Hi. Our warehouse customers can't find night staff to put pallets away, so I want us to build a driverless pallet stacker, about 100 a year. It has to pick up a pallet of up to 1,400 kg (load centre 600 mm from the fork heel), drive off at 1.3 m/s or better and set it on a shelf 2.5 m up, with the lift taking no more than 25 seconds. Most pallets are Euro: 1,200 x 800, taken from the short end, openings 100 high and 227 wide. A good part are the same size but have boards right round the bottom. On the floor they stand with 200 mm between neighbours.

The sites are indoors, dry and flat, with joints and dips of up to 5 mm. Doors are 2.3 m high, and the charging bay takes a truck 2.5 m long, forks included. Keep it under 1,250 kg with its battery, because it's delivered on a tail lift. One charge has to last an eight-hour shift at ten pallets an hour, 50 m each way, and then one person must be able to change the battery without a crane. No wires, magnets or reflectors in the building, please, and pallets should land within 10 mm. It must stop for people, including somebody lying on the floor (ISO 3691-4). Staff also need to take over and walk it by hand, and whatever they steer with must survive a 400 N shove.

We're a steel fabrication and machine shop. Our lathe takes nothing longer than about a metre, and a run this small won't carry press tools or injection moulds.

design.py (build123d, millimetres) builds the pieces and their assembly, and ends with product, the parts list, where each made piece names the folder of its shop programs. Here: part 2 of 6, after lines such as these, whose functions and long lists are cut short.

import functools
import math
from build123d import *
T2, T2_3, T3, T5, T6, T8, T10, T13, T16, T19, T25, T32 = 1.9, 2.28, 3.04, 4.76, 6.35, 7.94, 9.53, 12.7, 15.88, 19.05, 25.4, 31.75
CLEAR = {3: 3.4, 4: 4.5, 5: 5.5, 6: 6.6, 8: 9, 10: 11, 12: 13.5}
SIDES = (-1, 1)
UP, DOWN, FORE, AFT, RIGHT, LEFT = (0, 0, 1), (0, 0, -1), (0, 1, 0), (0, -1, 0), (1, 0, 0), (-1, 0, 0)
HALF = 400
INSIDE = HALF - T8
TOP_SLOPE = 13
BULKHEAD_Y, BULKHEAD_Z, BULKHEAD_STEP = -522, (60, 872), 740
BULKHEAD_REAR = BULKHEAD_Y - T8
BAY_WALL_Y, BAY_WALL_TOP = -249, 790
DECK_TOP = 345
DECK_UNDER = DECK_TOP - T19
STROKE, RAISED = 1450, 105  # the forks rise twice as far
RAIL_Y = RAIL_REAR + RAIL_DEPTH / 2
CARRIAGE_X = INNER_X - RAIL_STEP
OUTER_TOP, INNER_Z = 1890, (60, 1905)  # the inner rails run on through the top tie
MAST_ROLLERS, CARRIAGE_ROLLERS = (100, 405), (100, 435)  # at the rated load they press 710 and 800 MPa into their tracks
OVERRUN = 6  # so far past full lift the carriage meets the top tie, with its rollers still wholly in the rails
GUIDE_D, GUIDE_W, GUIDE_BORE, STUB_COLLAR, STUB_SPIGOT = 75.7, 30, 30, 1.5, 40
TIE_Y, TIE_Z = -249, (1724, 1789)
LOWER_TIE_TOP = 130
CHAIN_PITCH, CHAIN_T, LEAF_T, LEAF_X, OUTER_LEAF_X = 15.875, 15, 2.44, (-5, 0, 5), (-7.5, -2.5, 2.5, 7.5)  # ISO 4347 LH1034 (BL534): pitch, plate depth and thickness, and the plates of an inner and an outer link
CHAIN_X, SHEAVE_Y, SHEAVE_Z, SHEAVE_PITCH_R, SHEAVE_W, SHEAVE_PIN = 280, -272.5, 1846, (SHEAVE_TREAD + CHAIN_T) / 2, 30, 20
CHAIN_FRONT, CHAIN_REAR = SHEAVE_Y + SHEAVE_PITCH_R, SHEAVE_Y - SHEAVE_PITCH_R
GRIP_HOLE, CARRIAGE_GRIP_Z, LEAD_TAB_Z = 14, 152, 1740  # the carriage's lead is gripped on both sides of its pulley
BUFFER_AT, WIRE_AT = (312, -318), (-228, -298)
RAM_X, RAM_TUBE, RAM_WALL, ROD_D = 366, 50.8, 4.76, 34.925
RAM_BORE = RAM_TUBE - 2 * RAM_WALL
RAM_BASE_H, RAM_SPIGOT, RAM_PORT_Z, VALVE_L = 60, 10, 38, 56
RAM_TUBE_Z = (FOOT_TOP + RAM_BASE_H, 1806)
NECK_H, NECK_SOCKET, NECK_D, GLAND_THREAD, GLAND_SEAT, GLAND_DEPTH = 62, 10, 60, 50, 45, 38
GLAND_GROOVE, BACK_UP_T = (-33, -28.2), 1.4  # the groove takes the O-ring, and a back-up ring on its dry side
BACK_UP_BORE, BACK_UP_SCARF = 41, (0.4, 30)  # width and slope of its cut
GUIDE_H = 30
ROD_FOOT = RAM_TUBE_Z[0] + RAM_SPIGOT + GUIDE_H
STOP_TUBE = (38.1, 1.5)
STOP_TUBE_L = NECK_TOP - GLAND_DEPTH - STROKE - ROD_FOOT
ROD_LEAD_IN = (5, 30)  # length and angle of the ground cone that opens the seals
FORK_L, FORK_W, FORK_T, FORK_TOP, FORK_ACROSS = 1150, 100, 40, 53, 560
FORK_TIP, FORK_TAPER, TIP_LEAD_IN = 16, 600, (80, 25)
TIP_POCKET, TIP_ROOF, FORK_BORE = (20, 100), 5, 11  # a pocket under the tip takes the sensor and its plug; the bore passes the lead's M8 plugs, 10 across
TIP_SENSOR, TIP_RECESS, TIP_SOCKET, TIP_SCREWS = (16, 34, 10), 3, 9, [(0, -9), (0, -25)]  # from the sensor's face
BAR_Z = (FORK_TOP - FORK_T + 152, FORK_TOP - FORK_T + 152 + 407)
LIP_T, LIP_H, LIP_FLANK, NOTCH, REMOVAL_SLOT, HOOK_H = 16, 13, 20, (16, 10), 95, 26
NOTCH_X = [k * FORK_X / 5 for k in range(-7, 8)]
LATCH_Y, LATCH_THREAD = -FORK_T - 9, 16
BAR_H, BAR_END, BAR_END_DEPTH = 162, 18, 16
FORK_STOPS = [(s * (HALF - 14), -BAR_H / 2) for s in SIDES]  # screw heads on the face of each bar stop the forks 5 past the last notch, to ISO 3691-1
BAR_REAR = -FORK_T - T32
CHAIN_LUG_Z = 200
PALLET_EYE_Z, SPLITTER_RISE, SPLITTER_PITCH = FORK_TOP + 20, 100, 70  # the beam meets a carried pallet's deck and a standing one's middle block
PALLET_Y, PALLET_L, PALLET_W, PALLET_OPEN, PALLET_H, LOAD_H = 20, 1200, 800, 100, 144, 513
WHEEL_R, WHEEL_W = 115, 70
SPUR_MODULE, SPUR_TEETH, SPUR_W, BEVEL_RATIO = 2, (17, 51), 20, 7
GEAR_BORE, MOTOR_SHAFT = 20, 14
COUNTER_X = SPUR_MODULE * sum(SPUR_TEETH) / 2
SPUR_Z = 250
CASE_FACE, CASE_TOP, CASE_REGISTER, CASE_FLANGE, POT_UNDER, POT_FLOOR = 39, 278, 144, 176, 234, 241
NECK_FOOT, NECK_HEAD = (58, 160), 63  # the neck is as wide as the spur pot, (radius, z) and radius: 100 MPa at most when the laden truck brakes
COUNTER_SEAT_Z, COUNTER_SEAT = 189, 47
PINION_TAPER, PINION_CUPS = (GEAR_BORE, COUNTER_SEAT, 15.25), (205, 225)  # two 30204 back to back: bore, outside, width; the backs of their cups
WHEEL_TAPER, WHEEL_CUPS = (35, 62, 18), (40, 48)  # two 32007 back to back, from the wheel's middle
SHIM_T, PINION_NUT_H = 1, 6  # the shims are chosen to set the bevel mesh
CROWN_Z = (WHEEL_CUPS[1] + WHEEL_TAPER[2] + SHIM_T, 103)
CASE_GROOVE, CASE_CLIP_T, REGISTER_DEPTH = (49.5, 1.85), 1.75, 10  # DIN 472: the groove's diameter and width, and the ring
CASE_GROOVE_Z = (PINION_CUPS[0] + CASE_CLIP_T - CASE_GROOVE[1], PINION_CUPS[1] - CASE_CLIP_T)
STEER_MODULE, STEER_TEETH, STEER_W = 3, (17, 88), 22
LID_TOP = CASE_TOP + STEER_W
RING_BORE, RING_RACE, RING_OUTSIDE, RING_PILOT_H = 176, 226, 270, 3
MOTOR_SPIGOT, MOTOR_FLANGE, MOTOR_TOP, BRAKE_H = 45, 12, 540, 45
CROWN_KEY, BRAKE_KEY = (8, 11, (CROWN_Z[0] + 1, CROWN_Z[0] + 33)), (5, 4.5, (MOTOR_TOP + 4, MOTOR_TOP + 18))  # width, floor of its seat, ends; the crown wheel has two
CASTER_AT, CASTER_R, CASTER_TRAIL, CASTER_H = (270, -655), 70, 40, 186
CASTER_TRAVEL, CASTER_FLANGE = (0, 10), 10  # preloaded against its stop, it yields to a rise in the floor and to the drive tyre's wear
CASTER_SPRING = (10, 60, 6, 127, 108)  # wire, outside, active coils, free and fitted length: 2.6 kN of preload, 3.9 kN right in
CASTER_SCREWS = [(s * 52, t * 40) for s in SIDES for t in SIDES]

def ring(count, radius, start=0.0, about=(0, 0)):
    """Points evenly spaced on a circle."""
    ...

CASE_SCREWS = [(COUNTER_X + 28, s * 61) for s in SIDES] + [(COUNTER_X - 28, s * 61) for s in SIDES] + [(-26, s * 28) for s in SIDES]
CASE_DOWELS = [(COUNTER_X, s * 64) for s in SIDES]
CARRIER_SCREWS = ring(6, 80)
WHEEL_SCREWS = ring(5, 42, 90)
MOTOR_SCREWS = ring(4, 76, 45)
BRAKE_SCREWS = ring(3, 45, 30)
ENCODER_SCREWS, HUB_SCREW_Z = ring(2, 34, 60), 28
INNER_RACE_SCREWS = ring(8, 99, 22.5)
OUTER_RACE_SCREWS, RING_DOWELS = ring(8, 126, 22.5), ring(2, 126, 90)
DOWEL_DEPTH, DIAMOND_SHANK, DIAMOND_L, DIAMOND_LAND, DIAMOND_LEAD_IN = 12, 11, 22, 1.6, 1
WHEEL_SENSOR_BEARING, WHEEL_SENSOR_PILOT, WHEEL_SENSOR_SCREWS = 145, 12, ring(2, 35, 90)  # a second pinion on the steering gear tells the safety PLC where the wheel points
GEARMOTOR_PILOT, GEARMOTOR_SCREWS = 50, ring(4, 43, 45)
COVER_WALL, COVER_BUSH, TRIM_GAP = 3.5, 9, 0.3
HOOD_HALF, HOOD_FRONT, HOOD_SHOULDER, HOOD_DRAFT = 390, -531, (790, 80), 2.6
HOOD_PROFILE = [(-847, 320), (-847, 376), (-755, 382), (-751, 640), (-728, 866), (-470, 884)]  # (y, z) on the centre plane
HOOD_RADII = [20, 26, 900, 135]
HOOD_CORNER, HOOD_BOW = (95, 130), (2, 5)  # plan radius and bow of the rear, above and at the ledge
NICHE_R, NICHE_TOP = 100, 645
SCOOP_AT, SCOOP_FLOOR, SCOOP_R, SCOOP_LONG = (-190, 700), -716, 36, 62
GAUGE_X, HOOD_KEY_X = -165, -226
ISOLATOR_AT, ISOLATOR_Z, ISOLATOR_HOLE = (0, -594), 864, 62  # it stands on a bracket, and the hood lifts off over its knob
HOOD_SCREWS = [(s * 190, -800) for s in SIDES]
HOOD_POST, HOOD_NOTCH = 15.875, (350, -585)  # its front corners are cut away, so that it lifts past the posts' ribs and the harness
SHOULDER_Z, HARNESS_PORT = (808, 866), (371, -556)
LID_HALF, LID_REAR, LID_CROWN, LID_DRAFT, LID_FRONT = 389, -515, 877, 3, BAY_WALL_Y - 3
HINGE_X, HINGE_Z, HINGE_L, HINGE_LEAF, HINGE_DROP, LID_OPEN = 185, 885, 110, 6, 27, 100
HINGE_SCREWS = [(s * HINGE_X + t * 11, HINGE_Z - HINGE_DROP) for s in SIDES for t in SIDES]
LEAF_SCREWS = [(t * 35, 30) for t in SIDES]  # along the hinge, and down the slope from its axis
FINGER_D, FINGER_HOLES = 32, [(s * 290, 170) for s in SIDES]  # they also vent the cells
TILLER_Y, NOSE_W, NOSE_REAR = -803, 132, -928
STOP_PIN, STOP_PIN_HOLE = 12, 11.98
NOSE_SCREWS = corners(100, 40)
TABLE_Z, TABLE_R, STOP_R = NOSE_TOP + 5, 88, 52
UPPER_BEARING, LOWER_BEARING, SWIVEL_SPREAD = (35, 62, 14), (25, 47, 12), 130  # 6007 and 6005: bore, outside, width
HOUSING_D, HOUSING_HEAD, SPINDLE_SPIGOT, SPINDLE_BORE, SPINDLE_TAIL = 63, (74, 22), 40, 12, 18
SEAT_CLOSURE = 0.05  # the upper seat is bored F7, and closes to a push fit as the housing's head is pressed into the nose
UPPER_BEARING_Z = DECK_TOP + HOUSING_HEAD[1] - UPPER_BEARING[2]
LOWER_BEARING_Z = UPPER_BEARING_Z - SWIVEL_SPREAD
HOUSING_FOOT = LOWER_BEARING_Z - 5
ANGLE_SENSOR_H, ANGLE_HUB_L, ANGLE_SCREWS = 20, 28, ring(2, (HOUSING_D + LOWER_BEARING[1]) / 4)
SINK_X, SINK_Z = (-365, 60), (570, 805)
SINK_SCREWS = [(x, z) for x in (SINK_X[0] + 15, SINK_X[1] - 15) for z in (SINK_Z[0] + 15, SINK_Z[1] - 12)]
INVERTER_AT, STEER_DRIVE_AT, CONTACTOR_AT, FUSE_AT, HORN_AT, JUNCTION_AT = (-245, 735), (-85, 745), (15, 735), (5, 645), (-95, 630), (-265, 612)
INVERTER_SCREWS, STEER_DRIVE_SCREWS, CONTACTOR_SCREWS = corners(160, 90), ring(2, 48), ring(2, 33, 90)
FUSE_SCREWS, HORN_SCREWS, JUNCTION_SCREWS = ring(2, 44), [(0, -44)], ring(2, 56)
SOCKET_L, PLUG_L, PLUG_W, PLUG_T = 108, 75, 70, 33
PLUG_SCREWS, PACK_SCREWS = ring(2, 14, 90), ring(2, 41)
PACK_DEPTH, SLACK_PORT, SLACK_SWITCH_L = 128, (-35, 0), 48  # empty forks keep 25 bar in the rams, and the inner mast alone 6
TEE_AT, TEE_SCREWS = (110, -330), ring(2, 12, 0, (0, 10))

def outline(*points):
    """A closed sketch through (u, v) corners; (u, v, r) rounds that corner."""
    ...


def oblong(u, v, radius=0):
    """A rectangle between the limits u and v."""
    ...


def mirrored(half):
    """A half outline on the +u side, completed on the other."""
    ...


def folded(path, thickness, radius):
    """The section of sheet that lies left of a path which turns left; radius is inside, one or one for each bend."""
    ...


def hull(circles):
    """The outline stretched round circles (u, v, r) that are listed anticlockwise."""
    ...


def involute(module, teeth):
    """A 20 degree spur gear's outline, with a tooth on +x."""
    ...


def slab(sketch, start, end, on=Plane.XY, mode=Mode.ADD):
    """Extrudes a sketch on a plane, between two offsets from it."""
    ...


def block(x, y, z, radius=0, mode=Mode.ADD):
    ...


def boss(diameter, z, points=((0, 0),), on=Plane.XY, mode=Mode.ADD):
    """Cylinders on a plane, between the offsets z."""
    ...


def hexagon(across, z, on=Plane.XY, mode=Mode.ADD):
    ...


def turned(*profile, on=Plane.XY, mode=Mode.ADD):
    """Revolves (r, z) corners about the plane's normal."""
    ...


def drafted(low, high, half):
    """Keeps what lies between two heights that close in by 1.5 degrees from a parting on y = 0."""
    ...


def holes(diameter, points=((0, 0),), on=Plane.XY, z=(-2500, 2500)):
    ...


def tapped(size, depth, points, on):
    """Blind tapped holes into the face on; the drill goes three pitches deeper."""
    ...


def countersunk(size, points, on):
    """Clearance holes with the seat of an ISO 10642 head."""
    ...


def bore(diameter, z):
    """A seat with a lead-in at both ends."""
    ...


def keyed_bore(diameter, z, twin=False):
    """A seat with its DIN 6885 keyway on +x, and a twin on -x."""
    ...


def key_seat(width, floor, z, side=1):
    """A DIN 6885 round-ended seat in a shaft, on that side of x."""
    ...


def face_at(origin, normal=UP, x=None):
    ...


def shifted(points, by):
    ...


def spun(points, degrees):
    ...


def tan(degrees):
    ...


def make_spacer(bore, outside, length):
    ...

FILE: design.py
def make_chain_end():  # the last two links of a leaf chain; the chain itself is among the cables
    with BuildPart() as part:
        boss(5.96, (-10, 10), [(0, CHAIN_PITCH), (0, 2 * CHAIN_PITCH)], Plane.YZ)
        for k, plates in enumerate((LEAF_X, OUTER_LEAF_X)):
            for x in plates:
                slab(hull([(0, k * CHAIN_PITCH, CHAIN_T / 2), (0, (k + 1) * CHAIN_PITCH, CHAIN_T / 2)]), x - LEAF_T / 2, x + LEAF_T / 2, Plane.YZ)
        holes(6.05, on=Plane.YZ)
    return part.part


def make_height_encoder():  # the wire leaves upward at x = -22
    with BuildPart() as part:
        block((-44, 44), (-30, 30), (0, 5), 4)
        block((-28, 28), (-30, 30), (5, 52), 8)
        boss(10, (-38, -30), [(-22, TIE_Y - T16 - WIRE_AT[1])], Plane.XZ)
        boss(38, (52, 78))
        holes(CLEAR[5], ring(2, 36))
    return part.part


def make_wire_eye():
    with BuildPart() as part:
        turned((0, -8), (2.5, -8), (2.5, 0), (5, 0), (5, 8), (2, 16), (0, 16))
    return part.part


# ---------------------------------------------------------------- rams

def make_tube(outside, wall, length):
    with BuildPart() as part:
        boss(outside, (0, length))
        holes(outside - 2 * wall)
    return part.part


def make_ram_tube():
    return make_tube(RAM_TUBE, RAM_WALL, RAM_TUBE_Z[1] - RAM_TUBE_Z[0])


def make_stop_tube():  # ends the stroke against the gland
    return make_tube(*STOP_TUBE, STOP_TUBE_L)


def make_ram_base():
    with BuildPart() as part:
        r, spigot, top = RAM_TUBE / 2 - 0.15, RAM_BORE / 2 - 0.15, RAM_BASE_H + RAM_SPIGOT
        turned((0, 0), (r - 1, 0), (r, 1), (r, RAM_BASE_H - 2), (r - 2, RAM_BASE_H), (spigot, RAM_BASE_H), (spigot, top - 1), (spigot - 1, top),
               (4, top), (4, RAM_PORT_Z - 6), (0, RAM_PORT_Z - 8.4))
        tapped(10, 15, [(0, 0)], face_at((0, 0, 0), DOWN))
        tapped(14, 15, [(0, 0)], face_at((0, -r, RAM_PORT_Z), AFT))  # DIN 3852-1 form Z port M14 x 1.5: a taper stud seals in its thread
    return part.part


def make_ram_neck():
    with BuildPart() as part:
        r, socket, seat_r, thread = NECK_D / 2, RAM_TUBE / 2 + 0.15, GLAND_SEAT / 2, GLAND_THREAD / 2
        turned((socket, 0), (r - 1.5, 0), (r, 1.5), (r, NECK_H - 0.5), (r - 0.5, NECK_H), (thread + 0.5, NECK_H), (thread, NECK_H - 0.5), (thread, NECK_H - 19), (thread + 0.3, NECK_H - 19),
               (thread + 0.3, NECK_H - 23), (seat_r + 0.7, NECK_H - 23), (seat_r, NECK_H - 25), (seat_r, NECK_SOCKET), (socket, NECK_SOCKET))
        holes(6, [(0, NECK_SOCKET + 8)], Plane.XZ, (0, r))  # for a taper plug, which bleeds the ram
    return part.part


def make_gland():  # z = 0 on the neck
    with BuildPart() as part:
        r, bore, nose, thread, (wet, dry) = NECK_D / 2 - 0.25, ROD_D / 2 + 0.05, GLAND_SEAT / 2 - 0.03, GLAND_THREAD / 2, GLAND_GROOVE
        turned((bore + 0.5, -GLAND_DEPTH), (nose - 0.7, -GLAND_DEPTH), (nose, 0.7 - GLAND_DEPTH), (nose, wet), (nose - 2, wet), (nose - 2, dry), (nose, dry), (nose, -21),
               (thread - 1, -21), (thread, -20), (thread, -4), (thread - 1.1, -4), (thread - 1.1, 0), (r, 0), (r, 11), (r - 1, 12), (bore + 0.5, 12), (bore, 11.5),
               (bore, 9), (bore + 3, 9), (bore + 3, 4), (bore, 4), (bore, -8), (bore + 3, -8), (bore + 3, -15), (bore, -15), (bore, 0.5 - GLAND_DEPTH))
        for p in ring(2, 25, 90):  # for a pin spanner
            turned((0, 12), (2, 12), (2, 7), (0, 5.8), on=Plane(Pos(*p)), mode=Mode.SUBTRACT)
    return part.part


def make_back_up_ring():
    with BuildPart() as part:
        width, slope = BACK_UP_SCARF
        add(make_sleeve(BACK_UP_BORE, GLAND_SEAT, BACK_UP_T))
        with Locations(Pos(GLAND_SEAT / 2, 0, BACK_UP_T / 2) * Rot(slope, 0, 0)):
            Box(10, 10, width, mode=Mode.SUBTRACT)
    return part.part


def rod_section():
    r, length, (cone, angle) = ROD_D / 2, INNER_Z[1] - ROD_FOOT, ROD_LEAD_IN
    return [(0, 0), (r, 0), (r, length - cone), (r - cone * tan(angle), length), (0, length)]


def make_ram_rod():
    with BuildPart() as part:
        length = INNER_Z[1] - ROD_FOOT
        turned(*rod_section())
        tapped(12, 25, [(0, 0)], Plane.XY.offset(length))
        tapped(12, 25, [(0, 0)], face_at((0, 0, 0), DOWN))
    return part.part


def make_rod_guide():  # oil passes it, so that the rod works as a plunger
    with BuildPart() as part:
        r = RAM_BORE / 2 - 0.15
        turned((11, 0), (r - 1, 0), (r, 1), (r, 13), (19, 14.5), (19, GUIDE_H), (6.75, GUIDE_H), (6.75, GUIDE_H - 8), (11, GUIDE_H - 8))
        holes(5, [(0, 18)], Plane.XZ)
    return part.part


def make_burst_valve():
    with BuildPart() as part:
        boss(14, (-11, 0))
        hexagon(19, (0, 22))
        boss(14, (22, VALVE_L))
        holes(6)
    return part.part


def make_taper_plug():
    with BuildPart() as part:
        boss(6, (-7, 1))
        hexagon(8, (1, 5))
    return part.part


def make_tee():
    with BuildPart() as part:
        block((-22, 22), (-16, 18), (0, 48), 2)
        boss(14, (-36, 36), [(-3, RAM_PORT_Z)], Plane.YZ)
        boss(14, (16, 30), [(0, RAM_PORT_Z)], Plane.XZ)
        holes(6, [(-3, RAM_PORT_Z)], Plane.YZ)
        holes(6, [(0, RAM_PORT_Z)], Plane.XZ, (3, 30))
        holes(CLEAR[6], TEE_SCREWS)
    return part.part


# ---------------------------------------------------------------- carriage

def make_carriage_plate():  # its tail rests on the lower tie; its head rises through the top tie's bay until its shoulder meets that tie
    with BuildPart() as part:
        foot, top, shoulder = CARRIAGE_ROLLERS[0] - 36, CARRIAGE_ROLLERS[1] + 36, INNER_Z[1] - STROKE - OVERRUN
        front, rear, tail = BAR_REAR - 28, RAIL_Y - 42, CHAIN_FRONT - 17
        slab(outline((front, foot, 10), (front, BAR_Z[0] + 24, 5), (BAR_REAR, BAR_Z[0] + 24), (BAR_REAR, BAR_Z[1] - 24), (front, BAR_Z[1] - 24, 10), (front, top, 10), (rear, top, 10),
                     (rear, shoulder, 5), (tail, shoulder, 5), (tail, shoulder - 30, 10), (rear, shoulder - 80, 20),
                     (rear, CHAIN_LUG_Z + 90, 20), (tail, CHAIN_LUG_Z + 40, 10), (tail, LOWER_TIE_TOP, 5), (rear, LOWER_TIE_TOP, 5), (rear, foot, 10)), 0, T19)
        holes(STUB_SPIGOT, [(RAIL_Y, z) for z in CARRIAGE_ROLLERS])
        holes(GRIP_HOLE, [(CHAIN_FRONT, CARRIAGE_GRIP_Z)])
    return part.part


def make_chain_lug():
    with BuildPart() as part:
        slab(outline((CARRIAGE_X - CHAIN_X, -17), (18, -17, 10), (18, 17, 10), (CARRIAGE_X - CHAIN_X, 17)), 0, T25)
        holes(CLEAR[12])
    return part.part


def bar_section():
    """Rolled carriage bar with the lip of ISO 2328 class 2."""
    return [(0, 0), (0, LIP_T), (-LIP_H, LIP_T + LIP_H * tan(LIP_FLANK)), (-LIP_H, T32), (-BAR_H, T32), (-BAR_H, 0)]


def make_fork_bar(upper):
    """The lower bar is drawn upside down: y = 0 is the edge that the forks hook on."""
    with BuildPart() as part:
        slab(outline(*bar_section()), -HALF, HALF, Plane.YZ)
        for s in SIDES:
            tapped(10, BAR_END_DEPTH, [(0, 0)], face_at((s * HALF, BAR_END - BAR_H, T32 / 2), (s, 0, 0)))
        holes(12, FORK_STOPS)
        if upper:
            for x in NOTCH_X:
                block((x - NOTCH[0] / 2, x + NOTCH[0] / 2), (-NOTCH[1], 0), (0, T32), mode=Mode.SUBTRACT)
        else:
            block((-REMOVAL_SLOT / 2, REMOVAL_SLOT / 2), (-LIP_H, 0), (0, T32), mode=Mode.SUBTRACT)
    return part.part


def make_upper_fork_bar():
    return make_fork_bar(True)


def make_lower_fork_bar():
    return make_fork_bar(False)


def fork_channel():
    """The ends (y, z) of the lead's bore along the blade's neutral axis, from the tip's pocket to the heel."""
    thickness = FORK_TIP + (FORK_T - FORK_TIP) * TIP_POCKET[1] / FORK_TAPER
    return (FORK_L - TIP_POCKET[1], FORK_TOP - thickness / 2), (-FORK_T, FORK_TOP - FORK_T / 2)


def make_fork():
    with BuildPart() as part:
        low, top, lip, (long, wide) = BAR_Z[0] - 1.5, BAR_Z[1], -FORK_T - LIP_T, TIP_LEAD_IN
        claw, flank = LIP_H - 1, (LIP_H - 1) * tan(LIP_FLANK)
        slab(outline((FORK_L, FORK_TOP), (0, FORK_TOP, 16), (0, top + HOOK_H, 14), (lip - 22, top + HOOK_H, 10), (lip - 22, top - claw), (lip - flank, top - claw), (lip, top), (-FORK_T, top),
                     (-FORK_T, FORK_TOP - FORK_T, 50), (FORK_L - FORK_TAPER, FORK_TOP - FORK_T), (FORK_L, FORK_TOP - FORK_TIP)), 0, FORK_W)
        slab(outline((-FORK_T, low), (lip - 1, low), (lip - 1 - flank, low + claw), (BAR_REAR + 1, low + claw), (BAR_REAR + 1, low - 22, 10), (-FORK_T, low - 22)), 10, FORK_W - 10)
        slab(outline((-100, 0), (FORK_L - long, 0), (FORK_L, wide, 20), (FORK_L, FORK_W - wide, 20), (FORK_L - long, FORK_W), (-100, FORK_W)), -700, 0, Plane.XZ, Mode.INTERSECT)
        holes(LATCH_THREAD, on=face_at((LATCH_Y, top, FORK_W / 2), FORE), z=(0, HOOK_H))
        tip, heel = (Vector(*end, FORK_W / 2) for end in fork_channel())
        slab(oblong((tip.X, FORK_L + 20), ((FORK_W - TIP_POCKET[0]) / 2, (FORK_W + TIP_POCKET[0]) / 2), 4), TIP_ROOF - FORK_TOP, 0, Plane.XZ, Mode.SUBTRACT)
        holes(FORK_BORE, on=face_at(tip, tuple((heel - tip).normalized())), z=(-25, FORK_L + FORK_T))
        holes(3, [(FORK_L - TIP_RECESS + y, FORK_W / 2) for _, y in TIP_SCREWS], Plane.XZ)
    return part.part


def make_fork_latch():  # its sprung pin stands in a notch of the bar, and is pulled to shift the fork
    with BuildPart() as part:
        r, end = LATCH_THREAD / 2, 1 - HOOK_H - NOTCH[1]
        turned((0, end), (6.5, end), (7.5, end + 1), (7.5, 2 - HOOK_H), (r, 2 - HOOK_H), (r, 0), (11, 0), (11, 4), (4, 4), (4, 10), (11, 11), (11, 17, 2), (0, 17))
    return part.part


def make_tip_sensor():  # y = 0 is its face and z = 0 the pocket's roof; its screws go in from below
    with BuildPart() as part:
        width, length, height = TIP_SENSOR
        block((-width / 2, width / 2), (-length, 0), (-height, 0), 2)
        boss(8, (length, length + TIP_SOCKET), [(0, -height / 2 - 0.5)], Plane.XZ)
        holes(CLEAR[3], TIP_SCREWS)
        holes(6, TIP_SCREWS, z=(-height, 3.5 - height))
    return part.part


def make_sensor_tab():  # carries the splitter, and hangs the pallet sensor under the lower bar
    with BuildPart() as part:
        splitter = BAR_Z[0] + SPLITTER_RISE
        slab(outline(*mirrored([(32, PALLET_EYE_Z - 18, 5), (32, splitter - 40, 10), (46, splitter - 18, 5), (46, splitter + 18, 5)])), 0, T6)
        holes(4, ring(2, 22, 0, (0, PALLET_EYE_Z)) + ring(2, SPLITTER_PITCH / 2, 0, (0, splitter)))
    return part.part


def make_photocell():
    with BuildPart() as part:
        block((-28, 28), (-16, 16), (0, 4), 3)
        block((-15, 15), (-16, 16), (4, 30), 3)
        holes(CLEAR[4], ring(2, 22))
    return part.part


def make_pallet():  # EN 13698-1
    with BuildPart() as part:
        rows = [(0, 145), (PALLET_L / 2 - 72.5, PALLET_L / 2 + 72.5), (PALLET_L - 145, PALLET_L)]
        for x in ((-400, -300), (-72.5, 72.5), (300, 400)):
            block(x, (0, PALLET_L), (0, 22))
            for y in rows:
                block(x, y, (22, PALLET_OPEN))
        for y in rows:
            block((-PALLET_W / 2, PALLET_W / 2), y, (PALLET_OPEN, PALLET_H - 22))
        for x in ((-400, -255), (-214, -114), (-72.5, 72.5), (114, 214), (255, 400)):
            block(x, (0, PALLET_L), (PALLET_H - 22, PALLET_H))
    return part.part


def make_carton():
    with BuildPart() as part:
        block((-PALLET_W / 2, PALLET_W / 2), (0, PALLET_L), (0, LOAD_H))
    return part.part


# ---------------------------------------------------------------- drive unit

AXLE = Plane(origin=(0, 0, WHEEL_R), x_dir=FORE, z_dir=RIGHT)


@functools.cache
def case_neck():
    """The cone that leads the wheel's load into the wall of the spur pot; it is flat beside the tyre."""
    with BuildPart() as part:
        r, z = NECK_FOOT
        turned((0, z - 30), (r - 10, z - 12), (r, z), (NECK_HEAD, POT_UNDER - 2), (NECK_HEAD, POT_FLOOR), (0, POT_FLOOR), on=Plane(Pos(COUNTER_X, 0)))
        for s in SIDES:
            for y in (0, 76):
                flat, roof = CASE_FACE + 0.3 + y * tan(1.5), POT_UNDER - 1 + y * tan(1.5)
                with BuildSketch(Plane.XZ.offset(s * y)):
                    add(outline((0, 0), (flat, 0), (flat, roof, 5), (0, roof)))
            loft(mode=Mode.SUBTRACT)
    return part.part


def case_body(stock=0.0):
    """The gear case's outside; it parts on y = 0, and stock stands on its two machined faces."""
    with BuildPart() as part:
        flange, crown = CASE_FLANGE / 2, 0.75 * stock
        a, b, c, d, e, f = [(*p, 11) for p in CASE_SCREWS]
        slab(hull([e, c, a, (COUNTER_X, 0, 64), b, d, f, (-27, 0, 12)]), POT_UNDER - 1, CASE_TOP + stock + crown)
        drafted(POT_UNDER - 1, CASE_TOP + (stock + crown or 5), 76)
        face = CASE_FACE - stock - crown
        turned((0, face), (flange, face), (flange, CASE_FACE + 22, 3), (77, CASE_FACE + 30, 6), (77, 107, 14), (0, 128), on=AXLE)
        slab(outline((face, 0), (face + crown, flange), (face - 5, flange), (face - 5, -flange), (face + crown, -flange)), 0, POT_UNDER - 4, mode=Mode.SUBTRACT)
        add(case_neck())
    return part.part


def case_room():
    """The gear rooms, as the core leaves them. They are filled for life with fluid grease, and both joint faces take flange sealant."""
    with BuildPart() as part:
        slab(hull([(COUNTER_X, 0, 56), (0, 0, 25)]), POT_FLOOR, CASE_TOP + 40)
        fillet(part.faces().sort_by(Axis.Z)[0].edges(), 4)
        drafted(POT_FLOOR - 5, CASE_TOP + 40, 76)
        turned((0, -6), (70, 0), (70, 101, 9), (0, 121), on=AXLE)
        boss(40, (WHEEL_R + 50, POT_FLOOR + 1), [(COUNTER_X, 0)])
    return part.part


def make_gear_case():
    with BuildPart() as part:
        add(case_body())
        add(case_room(), mode=Mode.SUBTRACT)
        holes(CASE_REGISTER, on=AXLE, z=(0, CASE_FACE + REGISTER_DEPTH))
        holes(COUNTER_SEAT, [(COUNTER_X, 0)], z=(COUNTER_SEAT_Z, CASE_TOP))
        for z in CASE_GROOVE_Z:
            holes(CASE_GROOVE[0], [(COUNTER_X, 0)], z=(z, z + CASE_GROOVE[1]))
        tapped(8, 15, CARRIER_SCREWS, face_at((CASE_FACE, 0, WHEEL_R), LEFT))
        tapped(8, 16, CASE_SCREWS, Plane.XY.offset(CASE_TOP))
        for p in CASE_DOWELS:
            turned((0, 0), (3, 0), (3, -DOWEL_DEPTH), (2.9, -DOWEL_DEPTH), (2.9, -14), (0, -15.7), on=Plane(Pos(*p, CASE_TOP)), mode=Mode.SUBTRACT)
    return part.part

def make_bearing_carrier():  # z is the distance from the wheel's middle
    with BuildPart() as part:
        flange, register, cup, end = CASE_FLANGE / 2, CASE_REGISTER / 2 - 0.03, WHEEL_TAPER[1] / 2 - 0.01, WHEEL_CUPS[1] + WHEEL_TAPER[2] + 1
        turned((31.8, 10), (40, 10), (42, 12), (42, CASE_FACE - 11), (45, CASE_FACE - 8), (flange - 1, CASE_FACE - 8), (flange, CASE_FACE - 7), (flange, CASE_FACE), (register, CASE_FACE),
               (register, CASE_FACE + 7), (register - 1, CASE_FACE + 8), (38, CASE_FACE + 8), (38, end - 1), (37, end), (cup + 0.6, end), (cup, end - 1.5),
               (cup, WHEEL_CUPS[1]), (27, WHEEL_CUPS[1]), (27, WHEEL_CUPS[0]), (cup, WHEEL_CUPS[0]), (cup, 12))
        holes(CLEAR[8], CARRIER_SCREWS)
    return part.part


def make_wheel_shaft():  # it ends short of the crown wheel's face, so that the end bolt clamps cones, spacer and shim
    with BuildPart() as part:
        shoulder, step, end = WHEEL_CUPS[0] - WHEEL_TAPER[2], CROWN_Z[0] - 0.4, CROWN_Z[1] - 1
        turned((0, -16), (24, -16), (24.97, -15), (24.97, -6), (54, -6), (55, -5), (55, 5), (54, 6), (21, 6), (21, shoulder - 1), (20.5, shoulder), (17.505, shoulder), (17.505, step - 0.4), (17.1, step),
               (14.99, step), (14.99, end - 1), (14, end), (0, end))
        holes(10, WHEEL_SCREWS)
        tapped(10, 20, [(0, 0)], Plane.XY.offset(end))
        for s in SIDES:
            key_seat(*CROWN_KEY, s)
    return part.part


def make_wheel_spacer():  # faced to suit its pair of bearings, which sets their preload
    return make_spacer(WHEEL_TAPER[0] + 0.2, 43, WHEEL_CUPS[1] - WHEEL_CUPS[0])


def make_pinion_spacer():  # faced to suit its pair of bearings, which sets their preload
    return make_spacer(PINION_TAPER[0] + 0.2, 27, PINION_CUPS[1] - PINION_CUPS[0])


def make_pinion_nut():  # DIN 981 KM 4
    with BuildPart() as part:
        add(make_sleeve(GEAR_BORE, 32, PINION_NUT_H))
        for x, y in ring(4, 16):
            block((x - 2, x + 2), (y - 2, y + 2), (0, PINION_NUT_H), mode=Mode.SUBTRACT)
    return part.part


def make_end_washer():
    with BuildPart() as part:
        boss(42, (0, T6))
        holes(CLEAR[10])
    return part.part


def make_drive_wheel():
    with BuildPart() as part:
        w = WHEEL_W / 2
        turned((25, -16), (90, -16), (92, -w), (WHEEL_R, -w, 5), (WHEEL_R, w, 5), (92, w), (90, -6), (25, -6))
        holes(CLEAR[10], WHEEL_SCREWS)
    return part.part


def make_crown_wheel():
    with BuildPart() as part:
        cone = lambda r: (r, COUNTER_X + r / BEVEL_RATIO + 0.3)
        turned((15, CROWN_Z[0]), (22, CROWN_Z[0]), (22, 82), (44, 82), cone(46), cone(67), (67, 92), (30, 96), (24, CROWN_Z[1]), (15, CROWN_Z[1]))
        keyed_bore(30, CROWN_Z, twin=True)
    return part.part


def make_bevel_pinion():
    with BuildPart() as part:
        cone, top = lambda r: (r / BEVEL_RATIO, WHEEL_R + r), SPUR_Z + SPUR_W
        shoulder, end = PINION_CUPS[0] - PINION_TAPER[2] - SHIM_T, top + PINION_NUT_H + 0.5
        turned((0, WHEEL_R + 46), cone(46), cone(68), (13.5, shoulder - 3.5), (13.5, shoulder), (10, shoulder), (10, end), (0, end))
        key_seat(6, 6.5, (SPUR_Z - 4, top - 2))
    return part.part


def make_spur_wheel():
    with BuildPart() as part:
        slab(involute(SPUR_MODULE, SPUR_TEETH[1]), 0, SPUR_W)
        hub = PINION_CUPS[1] + PINION_TAPER[2] - SPUR_Z
        boss(30, (hub, 0))
        keyed_bore(GEAR_BORE, (hub, SPUR_W))
    return part.part


def make_motor_pinion():
    with BuildPart() as part:
        slab(involute(SPUR_MODULE, SPUR_TEETH[0]), 0, SPUR_W + 2)
        keyed_bore(MOTOR_SHAFT, (0, SPUR_W + 2))
    return part.part


def make_steering_gear():  # it also closes the gear case and carries the motor
    with BuildPart() as part:
        top = Plane.XY.offset(STEER_W)
        slab(involute(STEER_MODULE, STEER_TEETH[1]), 0, STEER_W)
        pilot, rim = RING_BORE / 2 - 0.02, STEER_W + RING_PILOT_H
        turned((pilot - 2.5, STEER_W), (pilot, STEER_W), (pilot, rim - 0.6), (pilot - 0.6, rim), (pilot - 2.5, rim))  # centres the ball ring
        bore(MOTOR_SPIGOT, (0, STEER_W))
        countersunk(8, CASE_SCREWS, top)
        holes(6, CASE_DOWELS)
        tapped(8, 13, MOTOR_SCREWS + INNER_RACE_SCREWS, top)
    return part.part


def make_steering_pinion():
    with BuildPart() as part:
        slab(involute(STEER_MODULE, STEER_TEETH[0]), 0, STEER_W - 2)
        keyed_bore(GEAR_BORE, (0, STEER_W - 2))
    return part.part


def make_inner_race():
    with BuildPart() as part:
        r = RING_RACE / 2 - 0.2
        turned((RING_BORE / 2, 0), (r, 0), (r, 9), (r + 4, 13), (r, 17), (r, 24), (RING_BORE / 2, 24))
        holes(CLEAR[8], INNER_RACE_SCREWS)
    return part.part


def make_outer_race():
    with BuildPart() as part:
        r, top = RING_RACE / 2, DECK_UNDER - LID_TOP
        turned((r, 2), (RING_OUTSIDE / 2, 2), (RING_OUTSIDE / 2, top), (r, top), (r, 17), (r + 4, 13), (r, 9))
        holes(8, OUTER_RACE_SCREWS)
        holes(8, RING_DOWELS, z=(top - DOWEL_DEPTH, top))
    return part.part


def make_motor_stator():
    with BuildPart() as part:
        z = LID_TOP
        turned((10.05, z - 5), (MOTOR_SPIGOT / 2 - 0.02, z - 5), (MOTOR_SPIGOT / 2 - 0.02, z), (85, z), (85, z + MOTOR_FLANGE), (67, z + MOTOR_FLANGE), (67, MOTOR_TOP, 3), (10.05, MOTOR_TOP),
               (10.05, MOTOR_TOP - 22), (52, MOTOR_TOP - 22), (52, MOTOR_TOP - 45), (36.5, MOTOR_TOP - 45), (36.5, z + 50), (52, z + 50), (52, z + 25), (10.05, z + 25))
        boss(20, (MOTOR_TOP - 30, MOTOR_TOP + 16), [(0, -64)])  # outlet of the three phases
        holes(CLEAR[8], MOTOR_SCREWS)
        holes(5, BRAKE_SCREWS, z=(MOTOR_TOP - 14, MOTOR_TOP))
    return part.part


def make_motor_rotor():
    with BuildPart() as part:
        low, top = SPUR_Z - 1, MOTOR_TOP + BRAKE_H + HUB_SCREW_Z + 4
        turned((0, low - 4), (7, low - 4), (7, low - 1.1), (6.7, low - 1.1), (6.7, low), (7, low), (7, low + SPUR_W + 2), (10, low + SPUR_W + 2), (10, LID_TOP + 25.2), (15, LID_TOP + 25.2),
               (15, LID_TOP + 50), (36, LID_TOP + 50), (36, MOTOR_TOP - 45), (15, MOTOR_TOP - 45), (15, MOTOR_TOP - 22.2), (10, MOTOR_TOP - 22.2), (10, MOTOR_TOP + 2), (7.5, MOTOR_TOP + 2), (7.5, top), (0, top))
        key_seat(5, 4, (low + 2, low + SPUR_W))
        key_seat(*BRAKE_KEY)
    return part.part


def make_brake_body():
    with BuildPart() as part:
        turned((16, 0), (51, 0), (51, BRAKE_H, 2), (12, BRAKE_H), (12, 22), (16, 22), (16, 14.3), (39, 14.3), (39, 5.7), (16, 5.7))
        holes(CLEAR[5], BRAKE_SCREWS)
        holes(4, ENCODER_SCREWS, z=(BRAKE_H - 10, BRAKE_H))
    return part.part


def make_brake_disc():
    with BuildPart() as part:
        turned((7.5, 2), (14, 2), (14, 6), (38, 6), (38, 14), (14, 14), (14, 20), (7.5, 20))
        keyed_bore(15, (2, 20))
    return part.part


def make_encoder_body():
    with BuildPart() as part:
        slab(hull([(-34, 0, 6), (34, 0, 6)]), 0, 3)
        boss(56, (0, 24))
        holes(23.1)
        holes(CLEAR[4], ring(2, 34))
    return part.part


def make_encoder_hub(shaft, length):  # its set screw stands 4 from the end
    with BuildPart() as part:
        add(make_sleeve(shaft + 0.02, shaft + 8, length))
        holes(4, [(0, length - 4)], Plane.YZ, (0, shaft))
    return part.part


def make_wheel_sensor_body():  # hangs from z = 0 under the deck; its lead leaves through the pilot
    with BuildPart() as part:
        slab(hull([(*p, 6) for p in WHEEL_SENSOR_SCREWS]), -3, 0)
        boss(40, (LID_TOP - DECK_UNDER, 0))
        boss(WHEEL_SENSOR_PILOT - 0.03, (0, T19 + 4))
        holes(10.1, z=(LID_TOP - DECK_UNDER, -6))
        holes(CLEAR[4], WHEEL_SENSOR_SCREWS)
    return part.part


def make_wheel_sensor_pinion():  # z = 0 under the deck
    with BuildPart() as part:
        top = LID_TOP - DECK_UNDER - 2
        slab(involute(STEER_MODULE, STEER_TEETH[0]), top - 10, top)
        boss(10, (top, -6.1))
    return part.part


def make_gearmotor_case():  # z = 0 on the deck
    with BuildPart() as part:
        turned((12.55, -12), (GEARMOTOR_PILOT / 2 - 0.1, -12), (GEARMOTOR_PILOT / 2 - 0.1, 0), (50, 0), (50, 10), (35, 10), (35, 82), (0, 82), (0, 40), (12.55, 40))
        block((-30, 30), (-30, 30), (82, 195), 13)
        boss(50, (195, 220))
        holes(CLEAR[6], GEARMOTOR_SCREWS)
    return part.part


def make_gearmotor_shaft():
    with BuildPart() as part:
        top = LID_TOP - DECK_TOP
        low = top - STEER_W + 2
        turned((0, low - 4), (10, low - 4), (10, low - 1.3), (9.5, low - 1.3), (9.5, low), (10, low), (10, top), (12.5, top), (12.5, 39.9), (0, 39.9))
        key_seat(6, 6.5, (low + 2, top - 2))
    return part.part


def make_caster_plate():  # the flange and the tube that guides the stem; z = 0 on the floor
    with BuildPart() as part:
        low = CASTER_H + CASTER_TRAVEL[1]
        block((-67, 67), (-55, 55), (DECK_UNDER - CASTER_FLANGE, DECK_UNDER), 10)
        boss(86, (low, DECK_UNDER))
        holes(68)
        holes(74, z=(low + 8, DECK_UNDER))
        holes(CLEAR[10], CASTER_SCREWS)
    return part.part


def make_caster_stem():  # it holds the spring, and stops on the tube's lip and under the deck
    with BuildPart() as part:
        collar, top, floor = CASTER_H + CASTER_TRAVEL[1] + 8 - CASTER_TRAVEL[0], DECK_UNDER - CASTER_TRAVEL[1], DECK_UNDER - CASTER_SPRING[4]
        bore = CASTER_SPRING[1] / 2 + 1
        turned((0, CASTER_H - 28), (20, CASTER_H - 28), (20, CASTER_H - 22), (12, CASTER_H - 22), (12, CASTER_H - 12), (40, CASTER_H - 12), (40, CASTER_H - 6), (33.95, CASTER_H - 6),
               (33.95, collar), (36.95, collar), (36.95, top), (bore, top), (bore, floor), (0, floor))
    return part.part


def make_caster_spring():  # it leaves the drive wheel more than half of the rear load, over its whole travel
    wire, outside, _, _, fitted = CASTER_SPRING
    return make_tube(outside, wire, fitted)


def make_caster_fork():
    with BuildPart() as part:
        boss(80, (CASTER_H - 21.9, CASTER_H - 12.1))
        for x in ((-35, -29), (29, 35)):
            slab(outline((-18, CASTER_H - 20), (18, CASTER_H - 20), (CASTER_TRAIL + 24, CASTER_R - 18, 16), (CASTER_TRAIL - 22, CASTER_R - 18, 16)), *x, Plane.YZ)
        boss(20, (-35, 35), [(CASTER_TRAIL, CASTER_R)], Plane.YZ)
        holes(24.1, z=(CASTER_H - 22, CASTER_H))
    return part.part


def make_caster_wheel():
    with BuildPart() as part:
        turned((10.05, -28.8), (22, -28.8), (22, -10), (50, -10), (52, -27), (CASTER_R, -27, 5), (CASTER_R, 27, 5), (52, 27), (50, 10), (22, 10), (22, 28.8), (10.05, 28.8))
    return part.part


# ---------------------------------------------------------------- drive bay electrics and hydraulics

def make_heat_sink_plate():
    with BuildPart() as part:
        block(SINK_X, SINK_Z, (0, T6), 8)
        holes(CLEAR[6], SINK_SCREWS)
        for at, screws in ((INVERTER_AT, INVERTER_SCREWS), (STEER_DRIVE_AT, STEER_DRIVE_SCREWS), (CONTACTOR_AT, CONTACTOR_SCREWS), (FUSE_AT, FUSE_SCREWS), (HORN_AT, HORN_SCREWS), (JUNCTION_AT, JUNCTION_SCREWS)):
            holes(5, shifted(screws, at))
    return part.part


def make_unit(foot, case, screws, terminals=(), screw=5):
    """A bought unit: a foot 4 thick with its screw holes, a case (w, h, depth), and terminal posts on top."""
    with BuildPart() as part:
        block((-foot[0] / 2, foot[0] / 2), (-foot[1] / 2, foot[1] / 2), (0, 4), 4)
        block((-case[0] / 2, case[0] / 2), (-case[1] / 2, case[1] / 2), (4, case[2]), 5)
        if terminals:
            boss(12, (case[2], case[2] + 8), terminals)
        holes(CLEAR[screw], screws)
    return part.part


def make_horn():
    with BuildPart() as part:
        slab(hull([(0, 0, 16), (*HORN_SCREWS[0], 9)]), 0, 4)
        turned((0, 4), (18, 4), (18, 18), (34, 22), (34, 30), (0, 36))
        holes(CLEAR[5], HORN_SCREWS)
    return part.part


def make_battery_socket():
    with BuildPart() as part:
        block((-SOCKET_L / 2, SOCKET_L / 2), (-PLUG_W / 2, PLUG_W / 2), (0, PLUG_T), 3)
        block((-SOCKET_L / 2, -SOCKET_L / 2 + 30), (5 - PLUG_W / 2, PLUG_W / 2 - 5), (5, PLUG_T - 5), mode=Mode.SUBTRACT)
        holes(CLEAR[6], PLUG_SCREWS)
    return part.part


def make_battery_plug():  # it is pulled by its handle, and goes on the charger's lead
    with BuildPart() as part:
        face = -SOCKET_L / 2
        block((face - PLUG_L, face), (-PLUG_W / 2, PLUG_W / 2), (0.5, PLUG_T), 3)
        block((face, face + 30), (5 - PLUG_W / 2, PLUG_W / 2 - 5), (5, PLUG_T - 5))
        slab(oblong((-PLUG_W / 2, PLUG_W / 2), (PLUG_T - 12, PLUG_T + 42), 10), face - 50, face - 36, Plane.YZ)
        slab(oblong((8 - PLUG_W / 2, PLUG_W / 2 - 8), (PLUG_T, PLUG_T + 32), 5), face - 50, face - 36, Plane.YZ, Mode.SUBTRACT)
    return part.part


def make_power_pack():  # z = 0 on the bulkhead, y up
    with BuildPart() as part:
        upright = Plane(origin=(0, 0, 68), x_dir=RIGHT, z_dir=FORE)
        block((-60, 60), (-30, 30), (0, PACK_DEPTH), 2)
        turned((0, 30), (50, 30), (50, 42), (56, 42), (56, 215, 8), (0, 215), on=upright)
        slab(oblong((-92, 92), (-64, 62), 24), -205, -30, upright)
        boss(28, (-30, -14), [(-76, -30)], upright)  # filler
        boss(36, (-110, -60), [(0, 30)], face_at((0, 0, 0), RIGHT))  # lowering valve
        boss(16, (-78, -60), [(0, 75)], face_at((0, 0, 0), RIGHT))  # pressure port
        boss(44, (110, 180), [(-74, 0)], upright)  # starter contactor
        holes(10, PACK_SCREWS, z=(0, 18))
        holes(14, [SLACK_PORT], z=(PACK_DEPTH - 15, PACK_DEPTH))  # ISO 9974 gauge port M14 x 1.5, on the rams' side of the valves
    return part.part


def make_slack_chain_switch():  # opens when the forks rest on something and the chains go slack
    with BuildPart() as part:
        boss(14, (-12, 0))
        hexagon(24, (0, 12))
        boss(23, (12, SLACK_SWITCH_L))
    return part.part


# ---------------------------------------------------------------- hood and lid

@functools.cache
def hood_rows(count=76):
    """Sections round the hood from side to side, at even steps up its centre profile."""
    with BuildLine() as profile:
        FilletPolyline(*HOOD_PROFILE, radius=HOOD_RADII)
    spots = [profile.wire() @ (k / (count - 1)) for k in range(count)]
    rows, draft, front = [], math.radians(HOOD_DRAFT), HOOD_FRONT + 150
    for k, (y, z) in enumerate((p.X, p.Y) for p in spots):
        ledge = max(0, (HOOD_PROFILE[2][0] - y) / (HOOD_PROFILE[2][0] - HOOD_PROFILE[0][0]))
        radius, bow = (a + (b - a) * ledge ** 2 for a, b in (HOOD_CORNER, HOOD_BOW))
        rise = max(z - HOOD_SHOULDER[0], 0) / (HOOD_PROFILE[-1][1] + 4 - HOOD_SHOULDER[0])
        half = HOOD_HALF - HOOD_SHOULDER[1] * (1 - math.sqrt(1 - rise ** 2))
        near = spots[k - min(k, 6):k + min(k, 6) + 1]
        eased = sum(p.Y for p in near) / len(near) if k < count / 2 else z  # the ledge fades out along the sides
        cy = y + radius + (half - radius) * tan(bow) / 2
        cx = half - (HOOD_FRONT - cy) * math.tan(draft) - radius
        turns = [draft + (math.pi / 2 - math.radians(bow) - draft) * i / 8 for i in range(9)]
        corner = [Vector(cx + radius * math.cos(a), cy - radius * math.sin(a), z + (eased - z) * math.cos(a) ** 4) for a in turns]
        reach, end = max(front - corner[0].Y, 60), corner[-1]
        side = [corner[0] + Vector(math.tan(draft), 1) * reach * f for f in (1, 0.7, 0.45, 0.26, 0.13, 0.05)]
        rear = [Vector(end.X * f, end.Y - (1 - f * f) * end.X * tan(bow) / 2, z) for f in (0.92, 0.8, 0.6, 0.33, 0)]
        rows.append([Vector(p) for p in mirrored([tuple(p) for p in side + corner + rear])])
    return rows


@functools.cache
def hood_skin(inward=0.0):
    """The hood's body, that far inside its outer face; it runs on past the trimmed edges."""
    rows = hood_rows()

    def along(line, k):
        back, on = line[k] - line[max(k - 1, 0)], line[min(k + 1, len(line) - 1)] - line[k]
        return back * on.length ** 2 + on * back.length ** 2 if 0 < k < len(line) - 1 else back + on

    moved = [[p + along(row, j).cross(along([r[j] for r in rows], i)).normalized() * inward for j, p in enumerate(row)] for i, row in enumerate(rows)]
    for i in (0, -1):
        moved[i] = [Vector(p.X, p.Y, moved[i][len(moved[i]) // 2].Z) for p in moved[i]]
    steps = [(b - a).length for a, b in zip(rows[len(rows) // 3], rows[len(rows) // 3][1:])]
    stations = [sum(steps[:k]) for k in range(len(steps) + 1)]
    return Solid.make_loft([Wire([Edge.make_spline(row, parameters=stations), Edge.make_line(row[-1], row[0])]) for row in moved])


@functools.cache
def hood_body(inward=0.0):
    """The skin with the tiller's niche and the instrument scoop."""
    with BuildPart() as part:
        add(hood_skin(inward))
        r, top = NICHE_R + inward, NICHE_TOP + inward
        turned((0, 250), (r, 250), (r, top, r), (0, top), on=Plane(Pos(0, TILLER_Y)), mode=Mode.SUBTRACT)
        slab(outline(*mirrored([(r - 0.3, TILLER_Y + 6), (r + 4, TILLER_Y - 110)])), 250, 480, mode=Mode.SUBTRACT)
        with BuildSketch(Plane.XZ.offset(-SCOOP_FLOOR - inward)):
            with Locations(SCOOP_AT):
                SlotCenterToCenter(SCOOP_LONG, 2 * (SCOOP_R + inward * tan(22.5)))
        with BuildSketch(Plane.XZ.offset(-SCOOP_FLOOR - inward + 60)):
            with Locations(SCOOP_AT):
                SlotCenterToCenter(SCOOP_LONG, 2 * (SCOOP_R + inward * tan(22.5) + 60))
        loft(mode=Mode.SUBTRACT)
        skin = part.faces().sort_by(SortBy.AREA)[-1]
        fillet([e for e in skin.edges() if (e @ 0.5).Z > DECK_TOP and (e @ 0.5).Y < SCOOP_FLOOR], 9 - inward)
    return part.part


@functools.cache
def on_hood(x, y):
    """The plane that touches the hood's top side over that point."""
    point, normal = max(hood_skin().find_intersection_points(Axis((x, y, 0), UP)), key=lambda hit: hit[0].Z)
    return Plane(origin=point, z_dir=normal, x_dir=Vector(FORE).cross(normal))


def make_hood():  # with the tiller down it lifts 290 and comes away aft
    with BuildPart() as part:
        add(hood_body())
        block((-HALF, HALF), (-900, HOOD_FRONT), (DECK_TOP + TRIM_GAP, 900), mode=Mode.INTERSECT)
        add(hood_body(COVER_WALL), mode=Mode.SUBTRACT)
        for s in SIDES:
            block(sorted((s * HOOD_NOTCH[0], s * HALF)), (HOOD_NOTCH[1], 0), (0, 900), mode=Mode.SUBTRACT)
        for x, diameter in ((GAUGE_X, 50), (HOOD_KEY_X, 22.5)):
            holes(diameter, [(x, SCOOP_AT[1])], Plane.XZ, (-SCOOP_FLOOR - 10, -SCOOP_FLOOR + 10))
        holes(ISOLATOR_HOLE, [ISOLATOR_AT], z=(ISOLATOR_Z, 900))
        for p in HOOD_SCREWS:
            holes(COVER_BUSH, on=on_hood(*p), z=(-8, 8))
    return part.part


def hood_post():
    """The right-hand post's length on its axis and its lean."""
    top = on_hood(*HOOD_SCREWS[1])
    return (top.origin.Z - DECK_TOP) / top.z_dir.Z - COVER_WALL, top.z_dir.get_angle(Vector(UP))


def make_hood_post():  # z = 0 under the hood; its foot is mitred to the ledge's slope
    with BuildPart() as part:
        length, lean = hood_post()
        boss(HOOD_POST, (-length - 5, 0))
        split(bisect_by=Plane(origin=(0, 0, -length), z_dir=(0, tan(lean), 1)))
        tapped(6, 13, [(0, 0)], Plane.XY)
    return part.part


def make_shoulder_plate():  # closes the hood's notch; the harness passes the left one, and the right one is plugged
    with BuildPart() as part:
        wall, half = HOOD_NOTCH[0] - 7, BULKHEAD_REAR - HARNESS_PORT[1]
        slab(folded([(wall, SHOULDER_Z[1]), (wall, SHOULDER_Z[0]), (INSIDE, SHOULDER_Z[0])], T3, 3), -half, half, Plane.XZ)
        holes(22, [(HARNESS_PORT[0], 0)])
    return part.part


LID_PLANE = Plane(origin=(0, LID_REAR, LID_CROWN), x_dir=RIGHT, z_dir=(0, tan(TOP_SLOPE), 1))
LID_AXIS = LID_PLANE.to_local_coords(Vector(0, BULKHEAD_Y, HINGE_Z))
LID_SCREWS = [point for s in SIDES for point in shifted(LEAF_SCREWS, (s * HINGE_X, LID_AXIS.Y))]


def lid_body(inward=0.0):
    """The lid's body, that far inside its outer face; it runs on past the trimmed edges."""
    with BuildPart() as part:
        for z in (BAY_WALL_TOP - 75, 960):
            less = inward + (z - BAY_WALL_TOP) * tan(LID_DRAFT)
            with BuildSketch(Plane.XY.offset(z)):
                add(oblong((less - LID_HALF, LID_HALF - less), (LID_REAR - 130 + less, LID_FRONT - less), 55 - less))
        loft()
        split(bisect_by=LID_PLANE.offset(-inward), keep=Keep.BOTTOM)
        fillet(part.faces().sort_by(Axis.Z)[-1].edges(), 38 - inward)
        with BuildSketch(LID_PLANE.offset(-6 - inward)):  # tray for papers
            with Locations((0, 135)):
                RectangleRounded(320 + 2 * inward * tan(22.5), 130 + 2 * inward * tan(22.5), 20 + inward * tan(22.5))
        extrude(amount=12, taper=-45, mode=Mode.SUBTRACT)
        top, floor = (part.faces().filter_by(LID_PLANE).sort_by(Axis(LID_PLANE.origin, LID_PLANE.z_dir))[k] for k in (-1, -2))
        fillet(floor.edges(), 5 + inward)
        fillet(top.inner_wires()[0].edges(), 10 - inward)
    return part.part


def make_battery_lid():
    with BuildPart() as part:
        add(lid_body())
        block((-HALF, HALF), (LID_REAR, 0), (BAY_WALL_TOP + TRIM_GAP, 900), mode=Mode.INTERSECT)
        add(lid_body(COVER_WALL), mode=Mode.SUBTRACT)
        holes(COVER_BUSH, LID_SCREWS, LID_PLANE, (-8, 8))
        holes(FINGER_D, FINGER_HOLES, LID_PLANE, (-8, 8))
    return part.part


def make_hinge_base():  # x along its axis; its lug stops the open lid
    with BuildPart() as part:
        boss(6, (-HINGE_L / 2, HINGE_L / 2), on=Plane.YZ)
        boss(12, (-20, 20), on=Plane.YZ)
        block((-20, 20), (0, 5), (-HINGE_DROP - 10, 0))
        stop = HINGE_LEAF - LID_AXIS.Z
        slab(outline(*spun([(0, stop), (13, stop), (13, stop + 3), (0, stop + 6)], LID_OPEN - TOP_SLOPE)), -20, 20, Plane.YZ)
        holes(5, [(x - HINGE_X, -HINGE_DROP) for x, _ in HINGE_SCREWS[2:]], Plane.XZ)
    return part.part


def make_hinge_leaf():  # x along its axis, y down the lid's slope
    with BuildPart() as part:
        block((-HINGE_L / 2, HINGE_L / 2), (0, 42), (-LID_AXIS.Z, HINGE_LEAF - LID_AXIS.Z), 2)
        boss(12, (-HINGE_L / 2, HINGE_L / 2), on=Plane.YZ)
        block((-20.2, 20.2), (-10, 10), (-10, 10), mode=Mode.SUBTRACT)
        holes(6, on=Plane.YZ)
        holes(6, LEAF_SCREWS)
    return part.part


def make_cover_bush():  # takes the screw's load off the plastic
    with BuildPart() as part:
        turned((3.2, -COVER_WALL), (COVER_BUSH / 2 - 0.2, -COVER_WALL), (COVER_BUSH / 2 - 0.2, 0), (8, 0), (8, 1.2), (3.2, 1.2))
    return part.part


def make_gauge():
    with BuildPart() as part:
        turned((0, -48), (24, -48), (24, -20), (24.9, -20), (24.9, 0), (30, 0), (30, 4, 2), (24, 4), (24, 2.5), (0, 2.5))
    return part.part


def make_isolator_bracket():
    with BuildPart() as part:
        root, half = BULKHEAD_REAR - ISOLATOR_AT[1], ISOLATOR_HOLE / 2 + 4
        slab(outline((-half, root), (-half, -half, 30), (half, -half, 30), (half, root)), -T5, 0)
        holes(22.5)
    return part.part


def make_isolator():
    with BuildPart() as part:
        turned((0, -62), (10.8, -62), (10.8, -22), (11, -22), (11, 0), (16, 0), (15, 25), (27, 33), (29, 47, 5), (0, 50))
    return part.part


# ---------------------------------------------------------------- tiller, about its swivel axis

def make_nose():  # holds the head of the swivel housing, and clamps it to the deck
    with BuildPart() as part:
        slab(hull([(0, 0, NOSE_W / 2), (0, NOSE_REAR - TILLER_Y + NOSE_W / 2, NOSE_W / 2)]), 0, T25)
        holes(54)
        holes(HOUSING_HEAD[0], z=(0, HOUSING_HEAD[1]))
        holes(STOP_PIN_HOLE, [(0, STOP_R)])
        tapped(8, 14, NOSE_SCREWS, face_at((0, 0, 0), DOWN))
    return part.part


def make_swivel_housing():  # hangs through the deck, with a bearing seat at each end
    with BuildPart() as part:
        r, head, top = HOUSING_D / 2, HOUSING_HEAD[0] / 2 + 0.03, DECK_TOP + HOUSING_HEAD[1]
        upper, lower, shoulder = (UPPER_BEARING[1] + SEAT_CLOSURE) / 2, LOWER_BEARING[1] / 2 - 0.01, LOWER_BEARING_Z + LOWER_BEARING[2]
        turned((lower + 0.5, HOUSING_FOOT), (r - 0.5, HOUSING_FOOT), (r, HOUSING_FOOT + 0.5), (r, DECK_TOP), (head, DECK_TOP), (head, top - 1.5), (head - 0.8, top),
               (upper + 0.5, top), (upper, top - 0.5), (upper, UPPER_BEARING_Z), (upper - 3.5, UPPER_BEARING_Z), (upper - 3.5, UPPER_BEARING_Z - 2), (lower - 2.5, UPPER_BEARING_Z - 8),
               (lower - 2.5, shoulder), (lower, shoulder), (lower, HOUSING_FOOT + 0.5))
        tapped(3, 7, ANGLE_SCREWS, face_at((0, 0, HOUSING_FOOT), DOWN))
    return part.part
